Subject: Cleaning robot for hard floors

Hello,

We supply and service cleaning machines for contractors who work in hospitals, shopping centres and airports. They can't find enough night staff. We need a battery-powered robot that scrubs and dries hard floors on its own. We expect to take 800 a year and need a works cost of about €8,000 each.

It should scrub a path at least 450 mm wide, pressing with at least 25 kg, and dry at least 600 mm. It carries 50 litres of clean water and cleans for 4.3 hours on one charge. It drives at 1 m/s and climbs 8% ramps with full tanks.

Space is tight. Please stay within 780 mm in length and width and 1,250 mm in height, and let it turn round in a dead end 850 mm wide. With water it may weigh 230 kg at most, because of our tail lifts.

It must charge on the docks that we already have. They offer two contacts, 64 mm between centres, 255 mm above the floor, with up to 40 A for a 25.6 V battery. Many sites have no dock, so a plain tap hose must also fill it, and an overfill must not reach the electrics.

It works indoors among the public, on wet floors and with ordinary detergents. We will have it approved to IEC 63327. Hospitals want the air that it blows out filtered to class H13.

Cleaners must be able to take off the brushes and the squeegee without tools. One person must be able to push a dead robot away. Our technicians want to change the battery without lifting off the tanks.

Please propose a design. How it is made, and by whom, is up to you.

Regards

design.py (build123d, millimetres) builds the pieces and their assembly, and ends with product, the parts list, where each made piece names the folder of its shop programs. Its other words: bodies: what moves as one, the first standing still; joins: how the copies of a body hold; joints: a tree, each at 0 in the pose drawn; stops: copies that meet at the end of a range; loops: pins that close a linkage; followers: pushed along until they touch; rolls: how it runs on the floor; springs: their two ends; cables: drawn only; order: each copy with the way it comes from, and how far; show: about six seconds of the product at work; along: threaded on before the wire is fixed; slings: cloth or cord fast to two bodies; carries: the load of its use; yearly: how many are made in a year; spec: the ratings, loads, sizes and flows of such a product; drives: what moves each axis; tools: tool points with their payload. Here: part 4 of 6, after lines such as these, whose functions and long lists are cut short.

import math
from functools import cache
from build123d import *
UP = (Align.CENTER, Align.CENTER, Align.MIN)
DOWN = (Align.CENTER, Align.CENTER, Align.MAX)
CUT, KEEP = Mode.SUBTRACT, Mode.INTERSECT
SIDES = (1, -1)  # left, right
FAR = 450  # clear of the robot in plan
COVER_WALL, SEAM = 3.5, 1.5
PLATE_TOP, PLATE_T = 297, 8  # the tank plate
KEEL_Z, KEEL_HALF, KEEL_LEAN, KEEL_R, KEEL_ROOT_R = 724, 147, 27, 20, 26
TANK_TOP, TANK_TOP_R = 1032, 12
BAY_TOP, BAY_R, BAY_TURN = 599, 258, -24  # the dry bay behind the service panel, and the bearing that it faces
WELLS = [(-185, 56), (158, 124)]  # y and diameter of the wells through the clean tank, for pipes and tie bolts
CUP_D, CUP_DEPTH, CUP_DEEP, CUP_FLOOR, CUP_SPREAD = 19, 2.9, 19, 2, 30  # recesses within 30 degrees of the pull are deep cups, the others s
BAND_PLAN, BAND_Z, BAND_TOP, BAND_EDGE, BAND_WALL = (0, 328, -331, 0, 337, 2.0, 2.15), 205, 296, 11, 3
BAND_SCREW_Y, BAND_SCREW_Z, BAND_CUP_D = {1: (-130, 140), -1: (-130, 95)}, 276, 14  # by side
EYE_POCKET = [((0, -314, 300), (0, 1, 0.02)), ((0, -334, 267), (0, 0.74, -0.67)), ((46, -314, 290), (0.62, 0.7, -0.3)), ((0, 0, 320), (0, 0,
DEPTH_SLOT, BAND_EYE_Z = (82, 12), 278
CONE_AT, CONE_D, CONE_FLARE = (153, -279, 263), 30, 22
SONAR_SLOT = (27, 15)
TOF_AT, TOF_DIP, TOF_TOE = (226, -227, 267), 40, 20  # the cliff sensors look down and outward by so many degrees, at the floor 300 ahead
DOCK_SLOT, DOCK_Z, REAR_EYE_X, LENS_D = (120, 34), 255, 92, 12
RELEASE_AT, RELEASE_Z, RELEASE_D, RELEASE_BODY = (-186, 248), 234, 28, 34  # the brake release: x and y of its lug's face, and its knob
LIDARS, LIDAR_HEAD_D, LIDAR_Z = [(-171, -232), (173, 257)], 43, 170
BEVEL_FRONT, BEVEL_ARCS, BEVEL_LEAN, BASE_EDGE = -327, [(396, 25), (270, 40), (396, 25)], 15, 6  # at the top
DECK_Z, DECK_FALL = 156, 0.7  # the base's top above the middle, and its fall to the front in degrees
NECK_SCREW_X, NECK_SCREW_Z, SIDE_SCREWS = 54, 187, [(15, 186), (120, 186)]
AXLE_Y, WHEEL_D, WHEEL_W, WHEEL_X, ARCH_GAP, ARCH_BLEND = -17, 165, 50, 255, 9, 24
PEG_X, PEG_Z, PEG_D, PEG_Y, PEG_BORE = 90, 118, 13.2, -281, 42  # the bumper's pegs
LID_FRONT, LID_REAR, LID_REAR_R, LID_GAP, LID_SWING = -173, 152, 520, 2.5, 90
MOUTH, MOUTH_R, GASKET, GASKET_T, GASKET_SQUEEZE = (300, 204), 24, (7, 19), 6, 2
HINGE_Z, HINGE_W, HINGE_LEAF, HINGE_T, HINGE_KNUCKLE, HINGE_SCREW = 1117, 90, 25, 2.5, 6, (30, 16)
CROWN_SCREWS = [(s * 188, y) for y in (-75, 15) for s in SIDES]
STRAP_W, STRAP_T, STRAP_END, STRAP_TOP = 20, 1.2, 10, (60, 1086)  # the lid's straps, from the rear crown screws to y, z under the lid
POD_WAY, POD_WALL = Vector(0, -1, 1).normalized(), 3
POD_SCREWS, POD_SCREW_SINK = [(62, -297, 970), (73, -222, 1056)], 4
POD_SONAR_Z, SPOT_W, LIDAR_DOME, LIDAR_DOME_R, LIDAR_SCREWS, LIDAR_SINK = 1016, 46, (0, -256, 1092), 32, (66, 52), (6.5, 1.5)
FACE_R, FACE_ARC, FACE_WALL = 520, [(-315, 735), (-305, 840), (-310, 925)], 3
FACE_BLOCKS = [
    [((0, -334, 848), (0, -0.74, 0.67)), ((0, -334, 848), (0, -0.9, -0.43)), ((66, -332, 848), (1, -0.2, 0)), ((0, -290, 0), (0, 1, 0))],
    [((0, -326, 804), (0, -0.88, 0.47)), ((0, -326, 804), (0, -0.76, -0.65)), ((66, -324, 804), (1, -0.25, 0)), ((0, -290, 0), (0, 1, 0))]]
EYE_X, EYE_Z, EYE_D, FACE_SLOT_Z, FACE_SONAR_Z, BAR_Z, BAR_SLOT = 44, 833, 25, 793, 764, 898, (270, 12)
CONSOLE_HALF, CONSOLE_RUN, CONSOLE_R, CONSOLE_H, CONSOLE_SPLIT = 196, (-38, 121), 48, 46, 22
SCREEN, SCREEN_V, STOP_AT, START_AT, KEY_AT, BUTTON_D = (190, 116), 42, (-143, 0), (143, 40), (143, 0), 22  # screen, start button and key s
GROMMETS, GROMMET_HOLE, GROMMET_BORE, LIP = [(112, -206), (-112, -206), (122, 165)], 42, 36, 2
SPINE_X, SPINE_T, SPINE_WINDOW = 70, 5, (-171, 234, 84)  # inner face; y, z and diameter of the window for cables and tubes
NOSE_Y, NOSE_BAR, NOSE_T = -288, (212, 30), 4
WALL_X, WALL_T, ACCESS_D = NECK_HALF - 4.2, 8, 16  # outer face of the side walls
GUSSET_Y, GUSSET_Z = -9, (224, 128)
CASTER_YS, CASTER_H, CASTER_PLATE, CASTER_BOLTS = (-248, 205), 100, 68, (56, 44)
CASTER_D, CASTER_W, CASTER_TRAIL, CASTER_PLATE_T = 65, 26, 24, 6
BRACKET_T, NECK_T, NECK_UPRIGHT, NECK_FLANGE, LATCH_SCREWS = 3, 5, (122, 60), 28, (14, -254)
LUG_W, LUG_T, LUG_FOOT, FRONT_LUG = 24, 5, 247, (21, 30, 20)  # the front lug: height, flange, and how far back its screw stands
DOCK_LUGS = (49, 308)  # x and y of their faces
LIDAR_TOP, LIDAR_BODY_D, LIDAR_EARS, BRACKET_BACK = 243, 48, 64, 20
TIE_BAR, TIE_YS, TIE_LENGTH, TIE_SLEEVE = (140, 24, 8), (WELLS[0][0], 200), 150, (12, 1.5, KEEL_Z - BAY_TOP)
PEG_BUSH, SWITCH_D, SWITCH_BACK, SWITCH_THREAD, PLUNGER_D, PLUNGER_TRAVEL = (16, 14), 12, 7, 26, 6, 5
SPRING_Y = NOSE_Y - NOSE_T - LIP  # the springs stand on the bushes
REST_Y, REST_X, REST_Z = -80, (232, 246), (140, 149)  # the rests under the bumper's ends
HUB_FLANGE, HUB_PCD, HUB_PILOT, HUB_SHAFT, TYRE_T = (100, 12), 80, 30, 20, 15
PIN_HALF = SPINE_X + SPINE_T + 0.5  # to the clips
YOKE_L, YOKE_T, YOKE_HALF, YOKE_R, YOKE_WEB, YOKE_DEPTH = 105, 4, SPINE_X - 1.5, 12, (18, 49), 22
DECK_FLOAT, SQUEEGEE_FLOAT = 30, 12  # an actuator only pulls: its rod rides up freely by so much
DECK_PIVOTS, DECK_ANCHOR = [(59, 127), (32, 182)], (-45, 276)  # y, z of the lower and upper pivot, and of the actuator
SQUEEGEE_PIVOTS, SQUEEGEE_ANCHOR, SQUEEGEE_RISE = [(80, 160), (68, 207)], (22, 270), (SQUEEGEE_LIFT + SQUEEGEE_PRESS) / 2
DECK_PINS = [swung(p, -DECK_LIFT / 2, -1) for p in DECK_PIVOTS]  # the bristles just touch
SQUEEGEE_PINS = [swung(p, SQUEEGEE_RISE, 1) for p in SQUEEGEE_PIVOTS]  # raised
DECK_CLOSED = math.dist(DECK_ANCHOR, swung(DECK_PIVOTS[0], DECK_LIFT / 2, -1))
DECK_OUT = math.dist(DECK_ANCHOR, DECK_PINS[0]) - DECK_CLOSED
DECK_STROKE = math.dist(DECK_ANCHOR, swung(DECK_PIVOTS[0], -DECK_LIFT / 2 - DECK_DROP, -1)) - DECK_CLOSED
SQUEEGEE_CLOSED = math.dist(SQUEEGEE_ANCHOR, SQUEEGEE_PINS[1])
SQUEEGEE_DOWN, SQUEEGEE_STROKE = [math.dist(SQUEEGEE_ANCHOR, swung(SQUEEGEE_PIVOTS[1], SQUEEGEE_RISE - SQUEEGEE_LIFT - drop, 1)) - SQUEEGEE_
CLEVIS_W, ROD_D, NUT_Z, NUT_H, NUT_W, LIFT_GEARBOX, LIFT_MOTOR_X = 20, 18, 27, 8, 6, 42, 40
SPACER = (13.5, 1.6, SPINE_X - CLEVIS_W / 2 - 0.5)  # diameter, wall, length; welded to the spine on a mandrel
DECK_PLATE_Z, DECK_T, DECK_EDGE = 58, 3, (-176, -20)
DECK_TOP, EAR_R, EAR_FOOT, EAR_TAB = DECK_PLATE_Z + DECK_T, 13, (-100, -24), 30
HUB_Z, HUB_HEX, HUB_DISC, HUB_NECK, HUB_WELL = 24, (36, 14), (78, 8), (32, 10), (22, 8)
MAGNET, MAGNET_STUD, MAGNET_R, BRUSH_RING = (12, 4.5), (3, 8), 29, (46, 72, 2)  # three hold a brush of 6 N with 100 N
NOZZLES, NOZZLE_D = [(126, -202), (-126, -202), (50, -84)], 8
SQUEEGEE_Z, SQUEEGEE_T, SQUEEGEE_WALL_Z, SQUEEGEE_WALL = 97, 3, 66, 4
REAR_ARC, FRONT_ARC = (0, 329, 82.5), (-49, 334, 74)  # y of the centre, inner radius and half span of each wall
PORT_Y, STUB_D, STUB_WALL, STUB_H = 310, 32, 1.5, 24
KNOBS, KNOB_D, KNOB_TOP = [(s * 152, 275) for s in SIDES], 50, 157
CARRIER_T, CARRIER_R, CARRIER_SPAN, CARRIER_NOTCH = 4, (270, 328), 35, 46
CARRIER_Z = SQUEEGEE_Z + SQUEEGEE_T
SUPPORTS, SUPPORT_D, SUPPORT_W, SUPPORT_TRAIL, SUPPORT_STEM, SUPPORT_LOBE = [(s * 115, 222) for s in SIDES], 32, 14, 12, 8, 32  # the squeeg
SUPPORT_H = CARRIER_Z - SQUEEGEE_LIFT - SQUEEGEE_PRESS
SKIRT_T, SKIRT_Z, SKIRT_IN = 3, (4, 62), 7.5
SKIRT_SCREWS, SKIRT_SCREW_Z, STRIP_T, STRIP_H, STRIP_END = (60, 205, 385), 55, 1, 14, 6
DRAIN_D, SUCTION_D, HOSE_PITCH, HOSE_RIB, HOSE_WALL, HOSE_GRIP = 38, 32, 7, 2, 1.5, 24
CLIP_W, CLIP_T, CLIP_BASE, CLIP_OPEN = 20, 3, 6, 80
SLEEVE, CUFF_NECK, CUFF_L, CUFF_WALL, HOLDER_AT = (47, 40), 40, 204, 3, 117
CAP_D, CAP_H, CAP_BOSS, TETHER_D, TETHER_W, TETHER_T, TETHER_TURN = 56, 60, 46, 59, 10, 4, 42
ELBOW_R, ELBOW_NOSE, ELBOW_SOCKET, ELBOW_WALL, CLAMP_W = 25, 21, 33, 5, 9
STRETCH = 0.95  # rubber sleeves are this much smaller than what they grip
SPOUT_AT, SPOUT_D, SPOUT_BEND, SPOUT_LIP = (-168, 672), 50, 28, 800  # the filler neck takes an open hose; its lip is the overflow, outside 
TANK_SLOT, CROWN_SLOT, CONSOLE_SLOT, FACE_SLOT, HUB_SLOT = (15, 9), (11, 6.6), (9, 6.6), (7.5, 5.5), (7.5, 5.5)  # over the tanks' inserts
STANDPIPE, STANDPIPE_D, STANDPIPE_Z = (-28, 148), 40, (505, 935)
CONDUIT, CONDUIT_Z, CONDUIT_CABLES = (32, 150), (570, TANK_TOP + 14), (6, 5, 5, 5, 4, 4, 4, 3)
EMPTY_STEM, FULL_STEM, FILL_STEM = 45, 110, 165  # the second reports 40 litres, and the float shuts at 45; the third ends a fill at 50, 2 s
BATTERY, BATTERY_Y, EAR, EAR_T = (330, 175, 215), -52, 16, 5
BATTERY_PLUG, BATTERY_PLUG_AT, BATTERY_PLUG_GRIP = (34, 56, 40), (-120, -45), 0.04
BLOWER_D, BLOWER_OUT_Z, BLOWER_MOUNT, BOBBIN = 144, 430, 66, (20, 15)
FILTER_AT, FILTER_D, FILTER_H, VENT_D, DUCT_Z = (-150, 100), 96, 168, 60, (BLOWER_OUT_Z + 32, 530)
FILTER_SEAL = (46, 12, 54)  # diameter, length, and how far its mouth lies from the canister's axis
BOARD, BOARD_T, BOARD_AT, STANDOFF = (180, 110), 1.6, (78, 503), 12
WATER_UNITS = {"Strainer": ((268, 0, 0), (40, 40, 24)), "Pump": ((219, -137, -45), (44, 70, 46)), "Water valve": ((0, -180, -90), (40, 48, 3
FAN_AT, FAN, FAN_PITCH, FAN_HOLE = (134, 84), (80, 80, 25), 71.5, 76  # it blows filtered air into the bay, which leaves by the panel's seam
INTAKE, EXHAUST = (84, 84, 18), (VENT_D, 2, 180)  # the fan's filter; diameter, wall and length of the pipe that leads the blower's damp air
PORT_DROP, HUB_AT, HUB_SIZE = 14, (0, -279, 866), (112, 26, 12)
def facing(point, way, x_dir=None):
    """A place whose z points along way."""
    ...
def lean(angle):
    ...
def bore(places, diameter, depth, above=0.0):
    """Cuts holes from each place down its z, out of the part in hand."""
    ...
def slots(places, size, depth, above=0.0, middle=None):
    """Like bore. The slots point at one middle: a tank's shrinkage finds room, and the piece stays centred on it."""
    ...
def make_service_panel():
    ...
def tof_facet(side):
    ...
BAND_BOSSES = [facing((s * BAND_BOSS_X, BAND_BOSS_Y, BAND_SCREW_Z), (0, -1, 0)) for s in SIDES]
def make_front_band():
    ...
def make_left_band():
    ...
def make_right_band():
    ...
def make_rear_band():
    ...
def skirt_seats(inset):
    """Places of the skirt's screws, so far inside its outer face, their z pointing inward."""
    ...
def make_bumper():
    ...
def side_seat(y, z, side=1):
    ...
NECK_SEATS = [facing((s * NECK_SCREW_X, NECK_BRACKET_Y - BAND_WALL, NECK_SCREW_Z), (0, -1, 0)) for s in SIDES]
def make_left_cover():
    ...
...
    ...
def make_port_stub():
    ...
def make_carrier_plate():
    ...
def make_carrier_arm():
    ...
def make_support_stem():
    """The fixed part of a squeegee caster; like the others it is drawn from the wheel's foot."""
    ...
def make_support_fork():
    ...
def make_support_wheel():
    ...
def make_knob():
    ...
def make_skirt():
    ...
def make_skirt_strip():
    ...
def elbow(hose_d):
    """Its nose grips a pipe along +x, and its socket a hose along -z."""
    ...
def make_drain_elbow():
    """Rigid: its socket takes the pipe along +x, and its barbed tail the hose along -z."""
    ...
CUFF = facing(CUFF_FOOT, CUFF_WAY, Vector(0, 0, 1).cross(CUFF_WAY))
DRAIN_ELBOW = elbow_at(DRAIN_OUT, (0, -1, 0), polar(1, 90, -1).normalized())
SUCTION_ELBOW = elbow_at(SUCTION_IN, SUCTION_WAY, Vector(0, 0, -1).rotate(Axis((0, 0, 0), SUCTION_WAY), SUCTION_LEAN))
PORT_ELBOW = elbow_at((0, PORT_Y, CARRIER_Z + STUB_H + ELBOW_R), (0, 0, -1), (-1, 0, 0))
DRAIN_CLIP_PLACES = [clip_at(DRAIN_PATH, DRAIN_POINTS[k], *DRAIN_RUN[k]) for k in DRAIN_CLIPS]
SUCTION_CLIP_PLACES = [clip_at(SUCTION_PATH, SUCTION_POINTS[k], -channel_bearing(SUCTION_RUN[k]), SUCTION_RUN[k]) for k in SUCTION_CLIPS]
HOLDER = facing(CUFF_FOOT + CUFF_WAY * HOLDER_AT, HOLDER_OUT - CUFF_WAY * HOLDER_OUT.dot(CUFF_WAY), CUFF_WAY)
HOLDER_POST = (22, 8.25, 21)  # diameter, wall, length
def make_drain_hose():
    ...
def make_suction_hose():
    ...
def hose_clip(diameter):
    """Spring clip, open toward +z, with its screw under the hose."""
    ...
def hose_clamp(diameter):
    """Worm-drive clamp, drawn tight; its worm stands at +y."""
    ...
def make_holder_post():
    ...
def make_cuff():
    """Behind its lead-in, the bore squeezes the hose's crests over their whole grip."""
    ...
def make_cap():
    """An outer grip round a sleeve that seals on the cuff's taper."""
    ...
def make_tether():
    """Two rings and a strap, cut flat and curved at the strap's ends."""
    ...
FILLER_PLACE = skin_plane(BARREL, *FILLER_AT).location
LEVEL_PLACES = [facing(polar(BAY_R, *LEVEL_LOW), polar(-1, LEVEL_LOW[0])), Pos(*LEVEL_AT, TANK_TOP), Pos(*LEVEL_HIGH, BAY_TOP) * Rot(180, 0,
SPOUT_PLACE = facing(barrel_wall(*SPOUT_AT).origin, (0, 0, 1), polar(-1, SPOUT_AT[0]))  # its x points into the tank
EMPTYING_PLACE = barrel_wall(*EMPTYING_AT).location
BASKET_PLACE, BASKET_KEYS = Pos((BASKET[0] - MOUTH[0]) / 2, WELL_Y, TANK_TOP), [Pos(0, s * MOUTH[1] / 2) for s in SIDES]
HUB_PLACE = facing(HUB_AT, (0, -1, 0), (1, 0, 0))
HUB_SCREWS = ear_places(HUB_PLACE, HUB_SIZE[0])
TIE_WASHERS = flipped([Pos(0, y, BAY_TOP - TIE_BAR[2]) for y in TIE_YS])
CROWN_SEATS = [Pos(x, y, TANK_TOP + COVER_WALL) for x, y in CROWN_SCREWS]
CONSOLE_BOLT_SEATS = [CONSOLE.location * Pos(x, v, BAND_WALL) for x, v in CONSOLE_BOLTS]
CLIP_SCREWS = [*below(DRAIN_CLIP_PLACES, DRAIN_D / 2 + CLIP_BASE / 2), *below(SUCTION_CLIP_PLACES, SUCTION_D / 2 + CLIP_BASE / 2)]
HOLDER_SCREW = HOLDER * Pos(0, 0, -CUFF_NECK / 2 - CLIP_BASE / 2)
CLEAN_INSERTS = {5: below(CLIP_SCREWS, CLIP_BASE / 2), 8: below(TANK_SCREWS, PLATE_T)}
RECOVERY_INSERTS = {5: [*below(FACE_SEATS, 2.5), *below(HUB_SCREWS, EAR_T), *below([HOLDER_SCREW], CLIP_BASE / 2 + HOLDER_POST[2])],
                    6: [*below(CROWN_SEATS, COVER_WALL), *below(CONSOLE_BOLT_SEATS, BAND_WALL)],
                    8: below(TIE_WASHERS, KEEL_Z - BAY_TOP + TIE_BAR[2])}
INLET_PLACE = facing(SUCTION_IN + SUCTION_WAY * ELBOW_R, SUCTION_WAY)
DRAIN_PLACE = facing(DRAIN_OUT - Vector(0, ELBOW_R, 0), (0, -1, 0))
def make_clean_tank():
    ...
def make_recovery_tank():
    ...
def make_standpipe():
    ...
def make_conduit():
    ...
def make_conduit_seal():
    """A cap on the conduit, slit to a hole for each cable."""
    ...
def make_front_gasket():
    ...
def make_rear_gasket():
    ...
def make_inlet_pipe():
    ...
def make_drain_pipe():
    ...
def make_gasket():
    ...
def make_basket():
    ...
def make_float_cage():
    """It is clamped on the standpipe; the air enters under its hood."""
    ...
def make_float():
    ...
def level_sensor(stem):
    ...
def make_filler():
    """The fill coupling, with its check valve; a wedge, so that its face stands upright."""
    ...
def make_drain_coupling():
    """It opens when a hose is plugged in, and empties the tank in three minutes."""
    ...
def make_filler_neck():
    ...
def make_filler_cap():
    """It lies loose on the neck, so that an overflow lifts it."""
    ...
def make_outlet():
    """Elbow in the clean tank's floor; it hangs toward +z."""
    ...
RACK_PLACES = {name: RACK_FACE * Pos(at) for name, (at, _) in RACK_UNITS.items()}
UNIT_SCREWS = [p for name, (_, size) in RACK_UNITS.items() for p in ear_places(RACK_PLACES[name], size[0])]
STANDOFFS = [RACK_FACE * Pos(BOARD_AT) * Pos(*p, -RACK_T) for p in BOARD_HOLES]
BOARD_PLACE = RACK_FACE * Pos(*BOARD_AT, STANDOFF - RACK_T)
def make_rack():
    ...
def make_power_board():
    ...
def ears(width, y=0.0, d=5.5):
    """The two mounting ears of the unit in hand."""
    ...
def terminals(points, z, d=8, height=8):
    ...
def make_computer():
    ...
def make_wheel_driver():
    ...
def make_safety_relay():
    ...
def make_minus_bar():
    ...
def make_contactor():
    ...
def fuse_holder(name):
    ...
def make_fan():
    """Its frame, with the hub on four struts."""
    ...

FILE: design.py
def make_intake_filter():
    """A louvred frame; its mat is changed from below."""
    with BuildPart() as cassette:
        block(INTAKE, 0, INTAKE[2], 4)
        ears(INTAKE[0])
        rod(FAN_HOLE, 0, INTAKE[2] - 3, mode=CUT)
        with Locations((0, 0, INTAKE[2])):
            with GridLocations(0, 8, 1, 7):
                Box(54, 5, 4, align=DOWN, mode=CUT)
    return cassette.part


def make_sensor_hub():
    with BuildPart() as hub:
        block(HUB_SIZE, 0, HUB_SIZE[2], 3)
        ears(HUB_SIZE[0])
        slots(ear_places(Location(), HUB_SIZE[0]), HUB_SLOT, EAR_T)
    return hub.part


def make_battery():
    """With a grip in each end, and the socket for its plug."""
    with BuildPart() as battery:
        block(BATTERY, 0, BATTERY[2], 10)
        fillet(battery.edges().group_by(Axis.Z)[-1], 5)
        for way in SIDES:
            ears(BATTERY[0], way * BATTERY[1] / 3, 6.6)
            block((50, 100), BATTERY[2] - 55, BATTERY[2] - 25, 8, (way * BATTERY[0] / 2, 0), CUT)
        block([s + 8 for s in BATTERY_PLUG], BATTERY[2], BATTERY[2] + 14, 6, BATTERY_PLUG_AT)
        block([s - BATTERY_PLUG_GRIP for s in BATTERY_PLUG], BATTERY[2], BATTERY[2] + 14, 3, BATTERY_PLUG_AT, CUT)
    return battery.part


def make_battery_plug():
    with BuildPart() as handle:
        block(BATTERY_PLUG, 0, BATTERY_PLUG[2], 3)
        block([s + 8 for s in BATTERY_PLUG], BATTERY_PLUG[2], BATTERY_PLUG[2] + 5, 6)
    return handle.part


def water_ports(length):
    """The inlet and outlet spigots of the unit in hand, and the way between them."""
    with Locations((0, 0, PORT_DROP)):
        Cylinder(4, length + 24, rotation=(90, 0, 0))
        Cylinder(2, length + 24, rotation=(90, 0, 0), mode=CUT)


def make_strainer():
    size = WATER_UNITS["Strainer"][1]
    with BuildPart() as strainer:
        block(size, 0, size[2], 8)
        ears(size[0])
        turned([(0, size[2]), (18, size[2]), (16, 66), (10, 70), (0, 70)])
        water_ports(size[1])
    return strainer.part


def make_pump():
    size = WATER_UNITS["Pump"][1]
    with BuildPart() as pump:
        block(size, 0, 26, 8)
        ears(size[0])
        rod(38, 26, size[2] + 26)
        water_ports(size[1])
    return pump.part


VALVE_OUTLETS = (-16, 0, 16)


def make_water_valve():
    size = WATER_UNITS["Water valve"][1]
    with BuildPart() as valve:
        block(size, 0, size[2], 6)
        ears(size[0])
        terminals([(0, y) for y in VALVE_OUTLETS], size[2], 7, 8)
        with Locations((0, size[1] / 2 + 12, PORT_DROP)):
            Cylinder(4, 12, align=UP, rotation=(90, 0, 0))
            Cylinder(2, size[1] + 8, align=UP, rotation=(90, 0, 0), mode=CUT)
        for y in VALVE_OUTLETS:
            rod(3.5, PORT_DROP, size[2] + 8, (0, y), CUT)
    return valve.part


BLOWER_GAP = math.dist(STANDPIPE, FILTER_AT)


def make_blower():
    """Bypass blower: feet, motor and fan case, with its inlet on top."""
    foot, out = BOBBIN[1], BLOWER_OUT_Z - PLATE_TOP
    with BuildPart() as blower:
        turned([(0, foot), (48, foot), (48, out - 40), (BLOWER_D / 2 - 26, out - 28), (BLOWER_D / 2 - 18, out - 26), (BLOWER_D / 2 - 18, out + 24), (30, out + 32),
                (STANDPIPE_D / 2, out + 32), (STANDPIPE_D / 2, out + 60), (0, out + 60)])
        with BuildSketch(Plane.XY.offset(foot)):
            with PolarLocations(BLOWER_MOUNT - 12, 3, -60):
                SlotCenterToCenter(24, 20)
            holes(circle_of(BLOWER_MOUNT, 3, 30), 5.5)
        extrude(amount=EAR_T)
        with Locations((0, 0, out)):
            Cylinder(19, BLOWER_GAP - FILTER_D / 2 + 10, align=UP, rotation=(0, 90, 0))
            Cylinder(16, BLOWER_GAP, align=UP, rotation=(0, 90, 0), mode=CUT)
        rod(BLOWER_D - 44, out - 20, out + 20, mode=CUT)
        rod(STANDPIPE_D - 6, out, out + 60, mode=CUT)
    return blower.part


def make_bobbin():
    with BuildPart() as bobbin:
        rod(BOBBIN[0], 0, BOBBIN[1])
        rod(5, -PLATE_T, 0)
        rod(5, BOBBIN[1] - 7, BOBBIN[1], mode=CUT)
    return bobbin.part


def make_air_filter():
    with BuildPart() as canister:
        turned([(VENT_D / 2, 0), (FILTER_D / 2, 0), (FILTER_D / 2, FILTER_H - 6), (FILTER_D / 2 - 6, FILTER_H), (0, FILTER_H), (0, FILTER_H - 4), (FILTER_D / 2 - 8, FILTER_H - 4), (FILTER_D / 2 - 8, 4), (VENT_D / 2, 4)])
        ears(FILTER_D)
        with Locations((0, 0, BLOWER_OUT_Z - PLATE_TOP)):
            with Locations((0, FILTER_SEAL[2], 0)):
                Cylinder(FILTER_SEAL[0] / 2 + 4, FILTER_SEAL[2] - 30, align=UP, rotation=(90, 0, 0))
                Cylinder(FILTER_SEAL[0] / 2, FILTER_SEAL[1], align=UP, rotation=(90, 0, 0), mode=CUT)
            Cylinder(FILTER_SEAL[0] / 2 - 3, FILTER_D, align=UP, rotation=(-90, 0, 0), mode=CUT)
    return canister.part


def make_filter_seal():
    """Squeezed by 15 % between the blower's spigot and the canister."""
    return tube(FILTER_SEAL[0] + 0.4, 4.7, FILTER_SEAL[1])


def make_duct():
    """It stands on the blower's shoulder; its funnel finds the standpipe as the tanks come down."""
    r, length = STRETCH * STANDPIPE_D / 2, DUCT_Z[1] - DUCT_Z[0]
    with BuildPart() as duct:
        turned([(r, 0), (r + 4.5, 0), (r + 4.5, length - 10), (r + 9, length), (r + 6, length), (r, length - 10)])
    return duct.part


# ---------------------------------------------------------------- sensors, lamps and controls; each looks along its z
BOND = 0.2  # the sealant's gap, across a window
DEPTH_BODY, TOF_BODY = 16, (20, 16, 8)


def ahead(x, y, z, up=1):
    return facing((x, y, z), (0, -1, 0), (up, 0, 0))


def astern(x, y, z):
    return facing((x, y, z), (0, 1, 0), (-1, 0, 0))


def nose(slot, depth, front=0.0):
    """The part of the unit in hand that stands in its window."""
    with BuildSketch(Plane.XY.offset(front)) as plan:
        SlotOverall(slot[0] - BOND, slot[1] - BOND) if slot[0] > slot[1] else Circle((slot[0] - BOND) / 2)
    extrude(plan.sketch, amount=-depth - front)


def behind_facet(point, normal, z, wall):
    """The place of a unit that is bonded behind a facet, and looks square through its window at height z."""
    middle = Plane(point, z_dir=normal).offset(-wall / 2)
    y = middle.origin.Y - (z - middle.origin.Z) * middle.z_dir.Z / middle.z_dir.Y
    return facing((middle.origin.X, y, z), normal, Vector(0, 0, 1).cross(Vector(normal))) * Pos(0, 0, -wall / 2)


# The upper depth camera looks 41 degrees down, the lower one 42 degrees up.
DEPTH_CAMERAS = [behind_facet(*FACE_BLOCKS[1][1], FACE_SLOT_Z, FACE_WALL), behind_facet(EYE_POCKET[1][0], -Vector(EYE_POCKET[1][1]), BAND_EYE_Z, BAND_WALL)]
CAMERAS = [ahead(0, -325, EYE_Z), *[astern(s * REAR_EYE_X, 341, DOCK_Z) for s in SIDES]]
LAMPS = [ahead(s * EYE_X, -322, EYE_Z) for s in SIDES]
SONARS = [ahead(0, -308.6, FACE_SONAR_Z), ahead(0, -309, POD_SONAR_Z), *[ahead(s * CONE_AT[0], CONE_AT[1] - 2, CONE_AT[2]) for s in SIDES]]
TOFS = [behind_facet(tof_facet(s).origin, tof_facet(s).z_dir, TOF_AT[2], BAND_WALL) for s in SIDES]
SCANNER_SCREWS = flipped([p * Pos(s * LIDAR_EARS / 2, 0, -EAR_T) for p in SCANNERS for s in SIDES])
SPOT_PLACE = SPOT.location * Pos(0, -21, -1)
DOCK_PLACE, DOCK_POLES, DOCK_PAD_SIZE = astern(0, 342, DOCK_Z), (-32, 32), (40, 22)
SWITCH_PLACE = ahead(0, NOSE_Y + SWITCH_BACK, PEG_Z)
RELEASE_PLACE = astern(*RELEASE_AT, RELEASE_Z)
CONSOLE_TOP = CONSOLE.location * Pos(0, 0, CONSOLE_H)
BUTTONS = [CONSOLE_TOP * Pos(at) for at in (STOP_AT, START_AT, KEY_AT)]


def make_depth_camera():
    with BuildPart() as camera:
        block((90, 23), -DEPTH_BODY, 0, 4)
        for x in (-25, -8, 25):
            rod(7, -2, 0, (x, 0), CUT)
    return camera.part


def make_camera():
    with BuildPart() as camera:
        nose((LENS_D, LENS_D), 12)
        block((26, 24), -22, -12, 3)
        rod(7, -1.5, 0, mode=CUT)
    return camera.part


def make_lamp():
    with BuildPart() as lamp:
        turned([(0, -22), (EYE_D / 2 + 1, -22), (EYE_D / 2 + 1, -9), ((EYE_D - BOND) / 2, -9), ((EYE_D - BOND) / 2, 0), (10, 0), (4, -6), (0, -5)])
    return lamp.part


def make_sonar():
    with BuildPart() as sonar:
        nose(SONAR_SLOT, 6)
        block((30, 16), -8, -6, 4)
        for s in SIDES:
            rod(10, -2, 0, (s * 6, 0), CUT)
    return sonar.part


def make_tof():
    with BuildPart() as sensor:
        block(TOF_BODY, -TOF_BODY[2], 0, 4)
        for s in SIDES:
            rod(3, -1, 0, (s * 2.5, 0), CUT)
    return sensor.part


def make_light_bar():
    """LED strip in a silicone diffuser, curved to the face."""
    with BuildPart() as bar:
        with BuildSketch(Plane.XZ.offset(270)):
            with Locations((0, BAR_Z)):
                SlotOverall(BAR_SLOT[0] - BOND, BAR_SLOT[1] - BOND)
        extrude(amount=50)
        rod(2 * FACE_R + 2, BAR_Z - 10, BAR_Z + 10, (0, FACE_ARC[1][0] + FACE_R), KEEP)
        rod(2 * FACE_R - 12, BAR_Z - 10, BAR_Z + 10, (0, FACE_ARC[1][0] + FACE_R), CUT)
    return bar.part


def make_spot_lamp():
    with BuildPart() as lamp:
        block((SPOT_W - BOND, 24), -20, 0, 5)
        turned([(0, -12), (9, -12), (11, 0), (0, 0)], CUT)
    return lamp.part


def make_spot_lens():
    with BuildPart() as lens:
        turned([(0, -12), (9, -12), (8, -8), (5, -5.5), (0, -4.5)])
    return lens.part


def make_scanner():
    """2D lidar; its head hangs in the gap under the band."""
    foot = LIDAR_Z - LIDAR_TOP
    with BuildPart() as scanner:
        turned([(0, foot), (LIDAR_HEAD_D / 2 - 5, foot), (LIDAR_HEAD_D / 2 - 3, foot + 2), (LIDAR_HEAD_D / 2 - 2, foot + 14), (LIDAR_HEAD_D / 2, foot + 16), (LIDAR_HEAD_D / 2, -30),
                (LIDAR_BODY_D / 2, -28), (LIDAR_BODY_D / 2, 0), (0, 0)])
        with BuildSketch():
            SlotCenterToCenter(LIDAR_EARS, 12)
            holes([(s * LIDAR_EARS / 2, 0) for s in SIDES], 3.4)
        extrude(amount=-EAR_T)
    return scanner.part


DOME_RISE = (Vector(LIDAR_DOME) - LIDAR_SEAT.origin).length


def make_lidar():
    with BuildPart() as lidar:
        block([s + 6 for s in LIDAR_SCREWS], -POD_WALL - 8, -POD_WALL, 4)
        block((62, 54), -POD_WALL - 26, -POD_WALL - 8, 6)
        rod(2 * LIDAR_DOME_R, -POD_WALL, DOME_RISE)
        with Locations((0, 0, DOME_RISE)):
            Sphere(LIDAR_DOME_R, arc_size1=0, align=UP)
        for at in corners(*LIDAR_SCREWS):
            rod(3, -POD_WALL - 7, -POD_WALL, at, CUT)
    return lidar.part


def make_dock_block():
    """It is screwed to two lugs of the chassis, and stands free in the band's window."""
    depth = DOCK_PLACE.position.Y - DOCK_LUGS[1]
    with BuildPart() as dock:
        nose([s - 1 for s in DOCK_SLOT], 8)
        block((DOCK_SLOT[0], DOCK_SLOT[1] - 6), -depth, -8, 6)
        for s in SIDES:
            block((EAR, 2 * EAR), -depth, EAR_T - depth, 6, (s * DOCK_LUGS[0], BAND_SCREW_Z - DOCK_Z - EAR / 2))
            rod(5.5, -depth, EAR_T - depth, (s * DOCK_LUGS[0], BAND_SCREW_Z - DOCK_Z), CUT)
        for x in DOCK_POLES:
            block(DOCK_PAD_SIZE, -2, 0, 6, (x, 0), CUT)
    return dock.part


def make_brake_release():
    """Pushed in, its knob latches and pulls both wheels' brakes open by two cables, and its contact opens; a second push lets them close."""
    with BuildPart() as release:
        block((LUG_W, 64), 0, EAR_T, 6, (0, 18))
        turned([(0, -RELEASE_BODY), (11, -RELEASE_BODY), (11, 0), (6, 0), (6, 28), (RELEASE_D / 2, 30), (RELEASE_D / 2, 38), (0, 40)])
        for seat in RELEASE_SEATS:
            rod(5.5, 0, EAR_T, (0, seat.position.Z - RELEASE_Z), CUT)
    return release.part


def make_dock_pad():
    with BuildPart() as pad:
        block(DOCK_PAD_SIZE, -2, 2, 6)
    return pad.part


def make_bumper_switch():
    """Its two nuts set the plunger against the bumper; it trips after 0.5."""
    with BuildPart() as switch:
        block((28, 16), -22, 0, 3)
        rod(SWITCH_D, 0, SWITCH_THREAD)
        rod(PLUNGER_D + 0.1, 0, SWITCH_THREAD, mode=CUT)
        rod(PLUNGER_D + 2.1, -PLUNGER_TRAVEL, 3, mode=CUT)
    return switch.part


def make_switch_plunger():
    wall = BEVEL_FRONT - (DECK_Z - PEG_Z) * lean(BEVEL_LEAN) + COVER_WALL * 1.03
    ball = NOSE_Y + SWITCH_BACK - wall - PLUNGER_D / 2 / math.cos(math.radians(BEVEL_LEAN)) - 0.03
    with BuildPart() as plunger:
        rod(PLUNGER_D + 2, 0, 3)
        rod(PLUNGER_D, 0, ball)
        with Locations((0, 0, ball)):
            Sphere(PLUNGER_D / 2, arc_size1=0, align=UP)
    return plunger.part


def make_screen():
    with BuildPart() as screen:
        block([s + 6 for s in SCREEN], 0, 1.2, 8)
        block([s - BOND for s in SCREEN], -BAND_WALL - 12, 0, 5)
    return screen.part


def button(head):
    """A panel button for a 22 mm hole, with its contact block."""
    with BuildPart() as part:
        turned([(0, -34), (9, -34), (9, -14), (BUTTON_D / 2, -14), (BUTTON_D / 2, 0), (14, 0), *head])
    return part.part


def make_stop_button():
    with BuildPart() as stop:
        add(button([(14, 5), (10, 6), (10, 12), (20, 13), (20, 19), (16, 23), (0, 25)]))
        for at in circle_of(20.5, 24):
            rod(3, 12, 23, at, CUT)
    return stop.part


def make_start_button():
    return button([(13, 2), (9, 2), (9, 3), (0, 3.5)])


def make_key_switch():
    """Its key is drawn."""
    with BuildPart() as switch:
        add(button([(13, 3), (8, 3), (8, 4), (0, 4)]))
        with Locations((0, 0, 4)):
            Box(2, 8, 16, align=DOWN, mode=CUT)
    return switch.part

HINGE_AXIS = (0, LID_REAR, HINGE_Z + HINGE_KNUCKLE / 2 + 1)


def hinge_leaf(way):
    """One half of the torque hinge: the fixed one (1) carries the pin, the moving one (-1) the middle knuckle."""
    rise, third = HINGE_AXIS[2] - HINGE_Z, HINGE_W / 3
    spans = [(-HINGE_W / 2, -third / 2), (third / 2, HINGE_W / 2)] if way > 0 else [(0.2 - third / 2, third / 2 - 0.2)]
    with BuildPart() as leaf:
        block((HINGE_W, HINGE_LEAF - rise - 1), 0, HINGE_T, 3, (0, way * (HINGE_LEAF + rise + 1) / 2))
        if way > 0:
            Box(third, 4 * rise, HINGE_T, align=UP, mode=CUT)
        for x0, x1 in spans:
            with BuildSketch(Plane.YZ.offset(x0)):
                with Locations((0, rise)):
                    Circle(rise - 0.2)
                with Locations((way * (rise + 5) / 2, (HINGE_T + 0.5) / 2)):
                    Rectangle(rise + 5, HINGE_T - 0.5)
            extrude(amount=x1 - x0)
        with Locations((0, 0, rise)):
            Cylinder(2 if way > 0 else 2.02, HINGE_W - 2, rotation=(0, 90, 0), mode=Mode.ADD if way > 0 else CUT)
        bore([Pos(s * HINGE_SCREW[0], way * HINGE_SCREW[1], HINGE_T) for s in SIDES], 4.5, HINGE_T)
    return leaf.part


def make_lid_strap():
    """Folded under the shut lid; it is taut when the lid stands upright."""
    low, (y, z) = (CROWN_SCREWS[-1][1], TANK_TOP + COVER_WALL), STRAP_TOP
    raised = (Pos(HINGE_AXIS) * Rot(-LID_SWING, 0, 0) * Pos(Vector(0, y, z) - Vector(HINGE_AXIS))).position
    r = (z - low[1]) / 2
    fold = (low[0] + y + math.pi * (r - STRAP_T / 2) - math.dist(low, (raised.Y, raised.Z))) / 2
    with BuildPart() as strap:
        with BuildSketch(Plane.YZ):
            with Locations((fold + 100, z - r)):
                SlotCenterToCenter(200, 2 * r)
                SlotCenterToCenter(200, 2 * (r - STRAP_T), mode=CUT)
            with Locations((low[0] + STRAP_END, z - r)):
                Rectangle(FAR, 2 * r, align=(Align.MIN, Align.MAX), mode=CUT)
            with Locations((y + STRAP_END, z - r)):
                Rectangle(FAR, 4 * r, align=(Align.MIN, Align.CENTER), mode=CUT)
        extrude(amount=STRAP_W / 2, both=True)
        bore([Pos(0, *low)], 6.6, 0, above=STRAP_T)
        bore([Pos(0, y, z)], 4.5, STRAP_T)
    return strap.part


# ---------------------------------------------------------------- assembly
HOME = Location()


def across(y, z, x=0.0, side=1):
    """A place on a pivot, with its z pointing to one side and its x up."""
    return facing((side * x, y, z), (side, 0, 0), (0, 0, 1))


def yoke_at(pivot, pin, web=1):
    way = Vector(0, pin[0] - pivot[0], pin[1] - pivot[1]).normalized()
    side = Vector(math.copysign(1, way.Y) * web, 0, 0)
    return Plane((0, *pivot), x_dir=side, z_dir=side.cross(way)).location


def actuator_at(anchor, pin):
    return facing((0, *anchor), (0, pin[0] - anchor[0], pin[1] - anchor[1]), (1, 0, 0))


SPINE_PLANES = [Pos(SPINE_X, 0, 0), Pos(-SPINE_X - SPINE_T, 0, 0)]
RIVET_NUTS = below(PANEL_SEATS, CUP_FLOOR)
COVER_SEATS = [side_seat(*p, s) for s in SIDES for p in SIDE_SCREWS]
FRONT_BAND_SEATS = flipped(below(BAND_BOSSES, BRACKET_T))
WHEELS = [across(AXLE_Y, WHEEL_D / 2, WALL_X, s) for s in SIDES]
WHEEL_SCREWS = flipped([w * Pos(*p, -WALL_T) for w in WHEELS for p in circle_of(HUB_PCD / 2, 4, 45)])
CASTERS = [Pos(0, y, 0) for y in CASTER_YS]
CASTER_SCREWS = flipped([c * Pos(*p, CASTER_H - 3) for c in CASTERS for p in corners(*CASTER_BOLTS)])
YOKES = [*map(yoke_at, DECK_PIVOTS, DECK_PINS), *[yoke_at(pivot, pin, -1) for pivot, pin in zip(SQUEEGEE_PIVOTS, SQUEEGEE_PINS)]]
BUSHES = [yoke * across(y, 0, YOKE_HALF, s) for yoke in YOKES for y in (0, YOKE_L) for s in SIDES]
PINS = [*FRAME_PINS, *DECK_PINS, *SQUEEGEE_PINS]
CLIPS = [across(*p, PIN_HALF + 0.025, s) for p in PINS for s in SIDES]
SPACERS = [across(*p, SPINE_X - SPACER[2], s) for p in (DECK_ANCHOR, SQUEEGEE_ANCHOR) for s in SIDES]
DECK_ACTUATOR, SQUEEGEE_ACTUATOR = actuator_at(DECK_ANCHOR, DECK_PINS[0]), actuator_at(SQUEEGEE_ANCHOR, SQUEEGEE_PINS[1])
HUBS = [g * Pos(0, 0, HUB_Z - DECK_TOP) for g in GEARMOTORS]
DECK_ROD, SUPPORT_PLACES = DECK_ACTUATOR * Pos(0, 0, DECK_OUT), [Pos(*at, CARRIER_Z - SUPPORT_H) for at in SUPPORTS]
BLADE_PINS = below(REAR_SEATS, REAR_CLAMP_R - REAR_ARC[1])
MAGNETS = [h * Pos(*p, HUB_HEX[1]) for h in HUBS for p in circle_of(MAGNET_R, 3)]
WASHERS = flipped([h * Pos(0, 0, HUB_WELL[1]) for h in HUBS])
SHAFT_SCREWS = below(WASHERS, -WASHER_T)
SKIRT_SEATS = skirt_seats(SKIRT_T + STRIP_T)
BLOWER_SCREWS = below(BOBBINS, -BOBBIN[1] - EAR_T)
BOARD_SCREWS = below(STANDOFFS, -STANDOFF - BOARD_T)
HINGE_SCREWS = below([*HINGE_SEATS[1], *HINGE_SEATS[-1]], -HINGE_T)
CONSOLE_CASE_SCREWS = [CONSOLE.location * p for p in CONSOLE_SEATS]
POD_SEATS = pod_seats(POD_SCREW_SINK)
CROWN_WASHERS = [*CROWN_SEATS[:2], *below(CROWN_SEATS[2:], -STRAP_T)]
INSERT_PLACES = {4: [*below(POD_SEATS, 2.5), *below(HINGE_SCREWS, HINGE_T), *flipped(STRAP_SEATS)], **{d: [*CLEAN_INSERTS.get(d, []), *RECOVERY_INSERTS[d]] for d in (5, 6, 8)}}
FLOAT_SEAT = Pos(*STANDPIPE, STANDPIPE_Z[1])

# Screws by their job: standard, size, length and places. Those that go into metal have a locking patch.
SCREWS = {
    "Latch screw": ("ISO7380", 4, 8, LATCH_SEATS), "Scanner screw": ("ISO7380", 3, 8, SCANNER_SCREWS),
    "Water unit screw": ("ISO7380", 5, 10, WATER_SCREWS), "Wheel screw": ("ISO4762", 8, 20, WHEEL_SCREWS),
    "Caster screw": ("ISO7380", 6, 10, CASTER_SCREWS), "Gearbox screw": ("ISO7380", 6, 12, GEARBOX_SCREWS),
    "Shaft screw": ("ISO7380", 6, 16, SHAFT_SCREWS), "Blade screw": ("ISO7380", 4, 8, FRONT_SEATS),
    "Battery screw": ("ISO7380", 6, 12, BATTERY_SCREWS), "Rack screw": ("ISO7380", 5, 12, RACK_FEET),
    "Unit screw": ("ISO7380", 5, 10, UNIT_SCREWS), "Board screw": ("ISO7380", 3, 8, BOARD_SCREWS),
    "Blower screw": ("ISO7380", 5, 10, BLOWER_SCREWS), "Filter screw": ("ISO7380", 5, 10, FILTER_SCREWS),
    "Tie bolt": ("ISO4762", 8, TIE_LENGTH, below(TIE_WASHERS, -WASHER_T)), "Tank screw": ("ISO4762", 8, 20, TANK_SCREWS),
    "Hub screw": ("ISO7380", 5, 16, HUB_SCREWS), "Face screw": ("ISO7380", 5, 12, FACE_SEATS),
    "Console bolt": ("ISO7380", 6, 16, below(CONSOLE_BOLT_SEATS, -WASHER_T)), "Console screw": ("TAPPING", 4.2, 16, CONSOLE_CASE_SCREWS),
    "Lidar screw": ("ISO7380", 3, 6, below(LIDAR_SEATS, LIDAR_SINK[1])), "Pod screw": ("ISO7380", 4, 12, POD_SEATS),
    "Crown screw": ("ISO7380", 6, 16, below(CROWN_WASHERS, -WASHER_T)), "Hinge screw": ("ISO7380", 4, 12, HINGE_SCREWS),
    "Strap screw": ("ISO7380", 4, 10, flipped(below(STRAP_SEATS, STRAP_T))), "Fan screw": ("ISO7380", 4, 30, FAN_SCREWS),
    "Clip screw": ("ISO7380", 5, 12, CLIP_SCREWS), "Holder screw": ("ISO7380", 5, 35, [HOLDER_SCREW]),
    "Panel screw": ("ISO7380-2", 6, 12, PANEL_SEATS), "Front band screw": ("TAPPING", 4.2, 16, FRONT_BAND_SEATS),
    "Front lug screw": ("ISO7380", 5, 12, FRONT_LUG_SCREWS), "Foot screw": ("ISO7380", 5, 12, FOOT_SCREWS),
    "Intake screw": ("ISO7380", 5, 10, INTAKE_SCREWS), "Lug screw": ("ISO7380", 5, 10, [*DOCK_SEATS, *RELEASE_SEATS]),
    "Band screw": ("ISO7380", 5, 8, BAND_SEATS), "Neck screw": ("ISO7380", 5, 8, NECK_SEATS),
    "Cover screw": ("ISO7380", 5, 10, COVER_SEATS), "Skirt screw": ("TAPPING", 2.9, 9.5, SKIRT_SEATS)}


def copies(piece, places):
    return [place * piece for place in places]


def screws(name):
    *size, places = SCREWS[name]
    return copies(screw(*size), places)


if __name__ == "__main__":
    assembly = Compound(children=[
        HOME * make_tank_plate(),  # Tank plate-1
        *copies(make_spine(), SPINE_PLANES),  # Spine
        *copies(make_side_wall(), [Pos(WALL_X - WALL_T, 0, 0), Pos(-WALL_X, 0, 0)]),  # Side wall
        *copies(make_gusset(), [Pos(0, GUSSET_Y, 0) * Rot(0, 0, turn) for turn in (0, 180)]),  # Gusset
        *copies(make_caster_plate(), below(CASTERS, -CASTER_H)),  # Caster plate
        HOME * make_nose_bar(),  # Nose bar-1
        *copies(make_bumper_rest(), [Pos(0, REST_Y, 0) * Rot(0, 0, turn) for turn in (0, 180)]),  # Bumper rest
        HOME * make_neck_bracket(),  # Neck bracket-1
        *copies(make_band_lug(), LUGS),  # Band lug
        *copies(make_front_lug(), FRONT_LUGS),  # Front lug
        *copies(make_lidar_bracket(), SCANNERS),  # Scanner bracket
        *copies(make_post(), POSTS[:-1]),  # Post
        POSTS[-1] * make_short_post(),  # Short post-1
        POSTS[3] * make_post_foot(),  # Post foot-1
        Pos(*FILTER_AT, PLATE_TOP - EXHAUST[2]) * make_exhaust_pipe(),  # Exhaust pipe-1
        *copies(make_insert(6), RIVET_NUTS),  # Rivet nut
        *copies(grommet(GROMMET_HOLE, GROMMET_BORE, PLATE_T), [Pos(*at, PLATE_TOP) for at in GROMMETS]),  # Grommet
        *copies(grommet(SPINE_WINDOW[2], SPINE_WINDOW[2] - 4, SPINE_T), [across(*SPINE_WINDOW[:2], SPINE_X + SPINE_T, s) for s in SIDES]),  # Spine grommet
        *copies(grommet(*PEG_BUSH, NOSE_T, 0.4), [ahead(s * PEG_X, NOSE_Y - NOSE_T, PEG_Z) for s in SIDES]),  # Peg bush
        *copies(make_bumper_spring(), [ahead(s * PEG_X, SPRING_Y, PEG_Z) for s in SIDES]),  # Bumper spring
        SWITCH_PLACE * make_bumper_switch(),  # Bumper switch-1
        SWITCH_PLACE * make_switch_plunger(),  # Switch plunger-1
        *copies(panel_nut(SWITCH_D), [SWITCH_PLACE * Pos(0, 0, SWITCH_BACK + z) for z in (-4, NOSE_T)]),  # Switch nut
        HOME * make_latch(),  # Latch-1
        *copies(make_scanner(), SCANNERS),  # Scanner
        WATER_PLACES["Strainer"] * make_strainer(),  # Strainer-1
        WATER_PLACES["Pump"] * make_pump(),  # Pump-1
        WATER_PLACES["Water valve"] * make_water_valve(),  # Water valve-1
        *copies(make_wheel_stator(), WHEELS),  # Wheel stator
        *copies(make_wheel_rotor(), WHEELS),  # Wheel rotor
        *copies(make_tyre(), WHEELS),  # Tyre
        *copies(make_caster_race(), CASTERS),  # Caster race
        *copies(make_caster_fork(), CASTERS),  # Caster fork
        *copies(make_caster_wheel(), [across(y + CASTER_TRAIL, CASTER_D / 2) for y in CASTER_YS]),  # Caster wheel
        *copies(make_yoke(), YOKES),  # Yoke
        *copies(make_link_bush(), BUSHES),  # Link bush
        *copies(make_link_pin(), [across(*p) for p in PINS]),  # Link pin
        *copies(make_e_clip(), CLIPS),  # E-clip
        *copies(make_spacer(), SPACERS),  # Spacer
        DECK_ACTUATOR * actuator_case(DECK_CLOSED, DECK_STROKE),  # Deck actuator-1
        DECK_ROD * actuator_rod(DECK_CLOSED, DECK_FLOAT),  # Deck actuator rod-1
        DECK_ROD * make_actuator_nut(),  # Deck actuator nut-1
        DECK_ACTUATOR * Pos(0, 0, LIFT_GEARBOX) * make_deck_spring(),  # Deck spring-1
        DECK_ROD * Pos(0, 0, DECK_CLOSED) * make_spring_seat(),  # Spring seat-1
        SQUEEGEE_ACTUATOR * actuator_case(SQUEEGEE_CLOSED, SQUEEGEE_STROKE),  # Squeegee actuator-1
        SQUEEGEE_ACTUATOR * actuator_rod(SQUEEGEE_CLOSED, SQUEEGEE_FLOAT),  # Squeegee actuator rod-1
        SQUEEGEE_ACTUATOR * make_actuator_nut(),  # Squeegee actuator nut-1
        HOME * make_deck_plate(),  # Deck plate-1
        *copies(make_deck_ear(), SPINE_PLANES),  # Deck ear
        *copies(make_gearmotor(), GEARMOTORS),  # Brush motor
        *copies(make_gearmotor_shaft(), GEARMOTORS),  # Brush shaft
        *copies(make_brush_hub(), HUBS),  # Brush hub
        *copies(make_magnet(), MAGNETS),  # Magnet
        *copies(make_magnet_nut(), below(MAGNETS, -HUB_DISC[1])),  # Magnet nut
        *copies(make_large_washer(), WASHERS),  # Shaft washer
        *copies(make_brush(), below(GEARMOTORS, DECK_TOP)),  # Brush
        *copies(make_brush_ring(), below(HUBS, BRUSH_RING[2] - HUB_HEX[1])),  # Brush ring
        *copies(make_nozzle(), [Pos(*at, DECK_TOP) for at in NOZZLES]),  # Nozzle
        *copies(panel_nut(NOZZLE_D), [Pos(*at, DECK_PLATE_Z - 4) for at in NOZZLES]),  # Nozzle nut
        HOME * make_carrier_plate(),  # Carrier plate-1
        *copies(make_carrier_arm(), SPINE_PLANES),  # Carrier arm
        *copies(make_support_stem(), SUPPORT_PLACES),  # Support stem
        *copies(make_support_fork(), SUPPORT_PLACES),  # Support fork
        *copies(make_support_wheel(), [p * across(SUPPORT_TRAIL, SUPPORT_D / 2) for p in SUPPORT_PLACES]),  # Support wheel
        *copies(panel_nut(SUPPORT_STEM), [Pos(*at, CARRIER_Z + CARRIER_T) for at in SUPPORTS]),  # Support nut
        HOME * make_squeegee_plate(),  # Squeegee plate-1
        HOME * make_rear_wall(),  # Rear wall-1
        HOME * make_front_wall(),  # Front wall-1
        Pos(0, PORT_Y, CARRIER_Z) * make_port_stub(),  # Port stub-1
        *copies(make_stud(), [Pos(*at, SQUEEGEE_Z) for at in KNOBS]),  # Stud
        HOME * make_rear_blade(),  # Rear blade-1
        HOME * make_front_blade(),  # Front blade-1
        *copies(make_blade_pin(), BLADE_PINS),  # Blade pin
        *copies(make_rear_clamp(), CLAMP_HALVES),  # Rear clamp
        *copies(make_toggle_lug(), CLAMP_HALVES),  # Toggle lug
        HOME * make_toggle(),  # Toggle-1
        HOME * make_front_clamp(),  # Front clamp-1
        *copies(make_knob(), [Pos(*at, CARRIER_Z + CARRIER_T) for at in KNOBS]),  # Knob
        BATTERY_PLACE * make_battery(),  # Battery-1
        PLUG_PLACE * make_battery_plug(),  # Battery plug-1
        HOME * make_rack(),  # Rack-1
        *copies(make_standoff(), STANDOFFS),  # Standoff
        BOARD_PLACE * make_power_board(),  # Power board-1
        RACK_PLACES["Computer"] * make_computer(),  # Computer-1
        RACK_PLACES["Wheel driver"] * make_wheel_driver(),  # Wheel driver-1
        RACK_PLACES["Contactor"] * make_contactor(),  # Contactor-1
        RACK_PLACES["Main fuse"] * fuse_holder("Main fuse"),  # Main fuse-1
        RACK_PLACES["Logic fuse"] * fuse_holder("Logic fuse"),  # Logic fuse-1
        RACK_PLACES["Blower fuse"] * fuse_holder("Blower fuse"),  # Blower fuse-1
        RACK_PLACES["Board fuse"] * fuse_holder("Board fuse"),  # Board fuse-1
        RACK_PLACES["Charge guard"] * fuse_holder("Charge guard"),  # Charge guard-1
        RACK_PLACES["Safety relay"] * make_safety_relay(),  # Safety relay-1
        RACK_PLACES["Minus bar"] * make_minus_bar(),  # Minus bar-1
        INTAKE_PLACE * make_intake_filter(),  # Intake filter-1
        FAN_PLACE * make_fan(),  # Fan-1
        *copies(make_bobbin(), BOBBINS),  # Bobbin
        BLOWER_PLACE * make_blower(),  # Blower-1
        FILTER_PLACE * make_air_filter(),  # Air filter-1
        FILTER_PLACE * Pos(0, FILTER_SEAL[2], BLOWER_OUT_Z - PLATE_TOP) * Rot(90, 0, 0) * make_filter_seal(),  # Filter seal-1
        Pos(*STANDPIPE, DUCT_Z[0]) * make_duct(),  # Duct-1
        HOME * make_clean_tank(),  # Clean tank-1
        HOME * make_recovery_tank(),  # Recovery tank-1
        *copies(make_insert(4), INSERT_PLACES[4]),  # Insert M4
        *copies(make_domed_insert(5), INSERT_PLACES[5]),  # Insert M5
        *copies(make_domed_insert(6), INSERT_PLACES[6]),  # Insert M6
        *copies(make_domed_insert(8), INSERT_PLACES[8]),  # Insert M8
        OUTLET * make_outlet(),  # Water outlet-1
        FILLER_PLACE * make_filler(),  # Fill coupling-1
        EMPTYING_PLACE * make_drain_coupling(),  # Drain coupling-1
        SPOUT_PLACE * make_filler_neck(),  # Filler neck-1
        SPOUT_PLACE * Pos(-SPOUT_BEND, 0, SPOUT_LIP - SPOUT_AT[1]) * make_filler_cap(),  # Filler cap-1
        Pos(0, WELLS[0][0], KEEL_Z - GASKET_T + GASKET_SQUEEZE) * make_front_gasket(),  # Front gasket-1
        Pos(0, WELLS[1][0], KEEL_Z - GASKET_T + GASKET_SQUEEZE) * make_rear_gasket(),  # Rear gasket-1
        LEVEL_PLACES[2] * level_sensor(FILL_STEM),  # Fill sensor-1
        LEVEL_PLACES[0] * level_sensor(EMPTY_STEM),  # Empty sensor-1
        LEVEL_PLACES[1] * level_sensor(FULL_STEM),  # Full sensor-1
        Pos(*STANDPIPE, STANDPIPE_Z[0]) * make_standpipe(),  # Standpipe-1
        Pos(*CONDUIT, CONDUIT_Z[0]) * make_conduit(),  # Conduit-1
        Pos(*CONDUIT, CONDUIT_Z[1]) * make_conduit_seal(),  # Conduit seal-1
        INLET_PLACE * make_inlet_pipe(),  # Inlet pipe-1
        DRAIN_PLACE * make_drain_pipe(),  # Drain pipe-1
        FLOAT_SEAT * make_float_cage(),  # Float cage-1
        FLOAT_SEAT * Pos(0, 0, -9) * make_float(),  # Float-1
        *copies(make_tie_bar(), [Pos(0, y, BAY_TOP - TIE_BAR[2]) for y in TIE_YS]),  # Tie bar
        *copies(make_tie_sleeve(), [Pos(0, y, BAY_TOP) for y in TIE_YS]),  # Tie sleeve
        *copies(make_tie_washer(), TIE_WASHERS),  # Tie washer
        BASKET_PLACE * make_basket(),  # Basket-1
        Pos(0, 0, TANK_TOP) * make_gasket(),  # Gasket-1

        HUB_PLACE * make_sensor_hub(),  # Sensor hub-1
        HOME * make_face_cover(),  # Face-1
        *copies(make_depth_camera(), DEPTH_CAMERAS),  # Depth camera
        *copies(make_camera(), CAMERAS),  # Camera
        *copies(make_lamp(), LAMPS),  # Lamp
        *copies(make_sonar(), SONARS),  # Sonar
        *copies(make_tof(), TOFS),  # Cliff sensor
        HOME * make_light_bar(),  # Light bar-1
        CONSOLE.location * make_console_base(),  # Console base-1
        CONSOLE.location * make_console_top(),  # Console top-1
        CONSOLE_TOP * Pos(0, SCREEN_V) * make_screen(),  # Screen-1
        BUTTONS[0] * make_stop_button(),  # Stop button-1
        BUTTONS[1] * make_start_button(),  # Start button-1
        BUTTONS[2] * make_key_switch(),  # Key switch-1
        *copies(panel_nut(BUTTON_D), below(BUTTONS, BAND_WALL + 4)),  # Button nut
        HOME * make_crown(),  # Crown-1
        *copies(make_large_washer(), [*CROWN_WASHERS, *CONSOLE_BOLT_SEATS]),  # Cover washer
        HOME * make_brow_pod(),  # Brow pod-1
        LIDAR_SEAT.location * make_lidar(),  # Lidar-1
        SPOT_PLACE * make_spot_lamp(),  # Spot lamp-1
        SPOT_PLACE * make_spot_lens(),  # Spot lens-1
        HOME * make_lid(),  # Lid-1
        Pos(0, LID_REAR, HINGE_Z) * hinge_leaf(1),  # Fixed leaf-1
        Pos(0, LID_REAR, HINGE_Z) * hinge_leaf(-1),  # Lid leaf-1
        *copies(make_lid_strap(), [Pos(x, 0, 0) for x, _ in CROWN_SCREWS[2:]]),  # Lid strap
        *copies(elbow(SUCTION_D), [SUCTION_ELBOW, PORT_ELBOW]),  # Suction elbow
        DRAIN_ELBOW * make_drain_elbow(),  # Drain elbow-1
        DRAIN_ELBOW * Pos(0, 0, HOSE_GRIP / 2 + 2 - ELBOW_R - ELBOW_SOCKET) * Rot(0, 0, 180) * hose_clamp(DRAIN_D),  # Hose clamp-1
        Pos(0, PORT_Y, CARRIER_Z + STUB_H - CLAMP_W) * hose_clamp(STUB_D + 2 * ELBOW_WALL),  # Elbow clamp-1
        *copies(hose_clip(DRAIN_D), DRAIN_CLIP_PLACES),  # Drain clip
        *copies(hose_clip(SUCTION_D), SUCTION_CLIP_PLACES),  # Suction clip
        HOLDER * hose_clip(CUFF_NECK),  # Cuff holder-1
        HOLDER * Pos(0, 0, -CUFF_NECK / 2 - CLIP_BASE - HOLDER_POST[2]) * make_holder_post(),  # Holder post-1
        HOME * make_drain_hose(),  # Drain hose-1
        HOME * make_suction_hose(),  # Suction hose-1
        CUFF * make_cuff(),  # Cuff-1
        CUFF * make_cap(),  # Cap-1
        CUFF * Rot(0, 0, TETHER_TURN) * make_tether(),  # Tether-1
        HOME * make_service_panel(),  # Service panel-1
        HOME * make_front_band(),  # Front band-1
        HOME * make_left_band(),  # Left band-1
        HOME * make_right_band(),  # Right band-1
        HOME * make_rear_band(),  # Rear band-1
        DOCK_PLACE * make_dock_block(),  # Dock block-1
        RELEASE_PLACE * make_brake_release(),  # Brake release-1
        *copies(make_dock_pad(), [DOCK_PLACE * Pos(x, 0) for x in DOCK_POLES]),  # Dock pad
        HOME * make_neck_cover(),  # Neck cover-1
        HOME * make_left_cover(),  # Left cover-1
        HOME * make_right_cover(),  # Right cover-1
        HOME * make_bumper(),  # Bumper-1
        HOME * make_skirt(),  # Skirt-1
        HOME * make_skirt_strip(),  # Skirt strip-1
        *screws("Latch screw"),  # Latch screw
        *screws("Scanner screw"),  # Scanner screw
        *screws("Water unit screw"),  # Water unit screw
        *screws("Wheel screw"),  # Wheel screw
        *screws("Caster screw"),  # Caster screw
        *screws("Gearbox screw"),  # Gearbox screw
        *screws("Shaft screw"),  # Shaft screw
        *screws("Blade screw"),  # Blade screw
        *screws("Battery screw"),  # Battery screw
        *screws("Rack screw"),  # Rack screw
        *screws("Unit screw"),  # Unit screw
        *screws("Board screw"),  # Board screw
        *screws("Blower screw"),  # Blower screw
        *screws("Filter screw"),  # Filter screw
        *screws("Tie bolt"),  # Tie bolt
        *screws("Tank screw"),  # Tank screw
        *screws("Hub screw"),  # Hub screw
        *screws("Face screw"),  # Face screw
        *screws("Console bolt"),  # Console bolt
        *screws("Console screw"),  # Console screw
        *screws("Lidar screw"),  # Lidar screw
        *screws("Pod screw"),  # Pod screw
        *screws("Crown screw"),  # Crown screw
        *screws("Hinge screw"),  # Hinge screw
        *screws("Strap screw"),  # Strap screw
        *screws("Fan screw"),  # Fan screw
        *screws("Clip screw"),  # Clip screw
        *screws("Holder screw"),  # Holder screw
        *screws("Panel screw"),  # Panel screw
        *screws("Front band screw"),  # Front band screw
        *screws("Front lug screw"),  # Front lug screw
        *screws("Foot screw"),  # Foot screw
        *screws("Intake screw"),  # Intake screw
        *screws("Lug screw"),  # Lug screw
        *screws("Band screw"),  # Band screw
        *screws("Neck screw"),  # Neck screw
        *screws("Cover screw"),  # Cover screw
        *screws("Skirt screw"),  # Skirt screw
    ])

# ---------------------------------------------------------------- product
BODY, BLUE, RED, BLACK = "#3b434b plastic", "#12a0e0 plastic", "#d3203a plastic", "black plastic"
STEEL, STAINLESS, POWDER = "mild steel S235", "stainless steel 304", "#23262a paint"
MADE = {
    (STEEL, POWDER): ["Tank plate", "Spine", "Side wall", "Gusset", "Caster plate", "Nose bar", "Bumper rest", "Neck bracket", "Band lug", "Front lug",
                      "Scanner bracket", "Post", "Short post", "Yoke", "Carrier plate", "Carrier arm", "Spacer", "Post foot", "Exhaust pipe"],
    (STEEL, "zinc steel"): ["Rack", "Tie bar", "Tie sleeve"],
    (STAINLESS, "stainless steel"): ["Deck plate", "Deck ear", "Squeegee plate", "Rear wall", "Front wall", "Port stub", "Rear clamp", "Front clamp", "Skirt strip", "Bumper spring", "Deck spring"],
    ("stainless steel 303", "stainless steel"): ["Link pin"],
    ("acetal (POM)", BLACK): ["Brush hub", "Holder post", "Spring seat"],
    ("acetal (POM)", BLUE): ["Latch"],
    ("rubber NR", RED): ["Rear blade"],
    ("rubber EPDM", BLUE): ["Front blade", "Skirt", "Tether"],
    ("foam", "black rubber"): ["Gasket", "Front gasket", "Rear gasket"],
    ("HDPE", BODY): ["Clean tank", "Recovery tank"],
    ("HDPE", BLACK): ["Standpipe", "Conduit", "Inlet pipe", "Drain pipe"],
    ("PP", BLUE): ["Basket"],
    ("PP", "#1d1f22 plastic"): ["Cuff", "Cap"],
    ("PC", "#2c3138 plastic"): ["Face"],
    ("ABS", BODY): ["Console base", "Console top", "Crown", "Brow pod", "Lid", "Service panel", "Front band", "Left band", "Right band", "Rear band",
                    "Neck cover", "Left cover", "Right cover", "Bumper"],
    ("FR4", "green plastic"): ["Power board"]}


def bought(name, grams, finish=BLACK, material=None, threads=(), **more):
    """Threads are (male, diameter, pitch, from, to)."""
    listed = [dict(zip(("male", "d", "pitch", "from", "to"), t)) for t in threads]
    return {"bought": name, "grams": grams, "finish": finish, **({"material": material} if material else {}), **({"threads": listed} if listed else {}), **more}


def tapped(d, pitch, points, z0, z1):
    return [(False, d, pitch, (*p, z0), (*p, z1)) for p in points]


ORIGIN, PITCH = [(0, 0)], {4: 0.7, 5: 0.8, 6: 1, 8: 1.25}
HUB_DRIVE = "brushless hub motor 24 V 250 W, 165 x 50, with encoder, spring brake and cable release"
CASTER = "sprung swivel caster 65 x 26, polyurethane, 120 kg on its bump stop, 12 mm of travel, 250 N preload, 10 N/mm"
DISC_BRUSH = "disc brush 190 mm, hexagon socket, steel ring for magnets"
GEAR_MOTOR = "DC gear motor 24 V 120 W, 12:1, 270 rpm, IP65"
SUPPORT = "stem swivel caster 32 x 14, polyurethane, stainless, 25 kg"
BATTERY_UNIT = "LiFePO4 battery 25.6 V 100 Ah with management board, protection, thermistor and 120 A plug"
LIFTS = {name: f"linear actuator 24 V 20 W 500 N, pull only, self-locking, end switches set to {stroke:.0f} mm" for name, stroke in (("Deck", DECK_STROKE), ("Squeegee", SQUEEGEE_STROKE))}
SHUT_OFF, HINGE, SPOT_LAMP, DOCK = "float shut-off with its clip, for 40 mm pipe", "torque hinge 90 mm, 4 N m", "blue LED spot lamp 12 V 3 W", "dock contact block, 2 poles, 40 A"
SWITCH, DRAW_LATCH = "plunger safety limit switch M12, 2 NC, IP67, 24 V", "adjustable draw latch with weld-on base and keeper, 500 N"
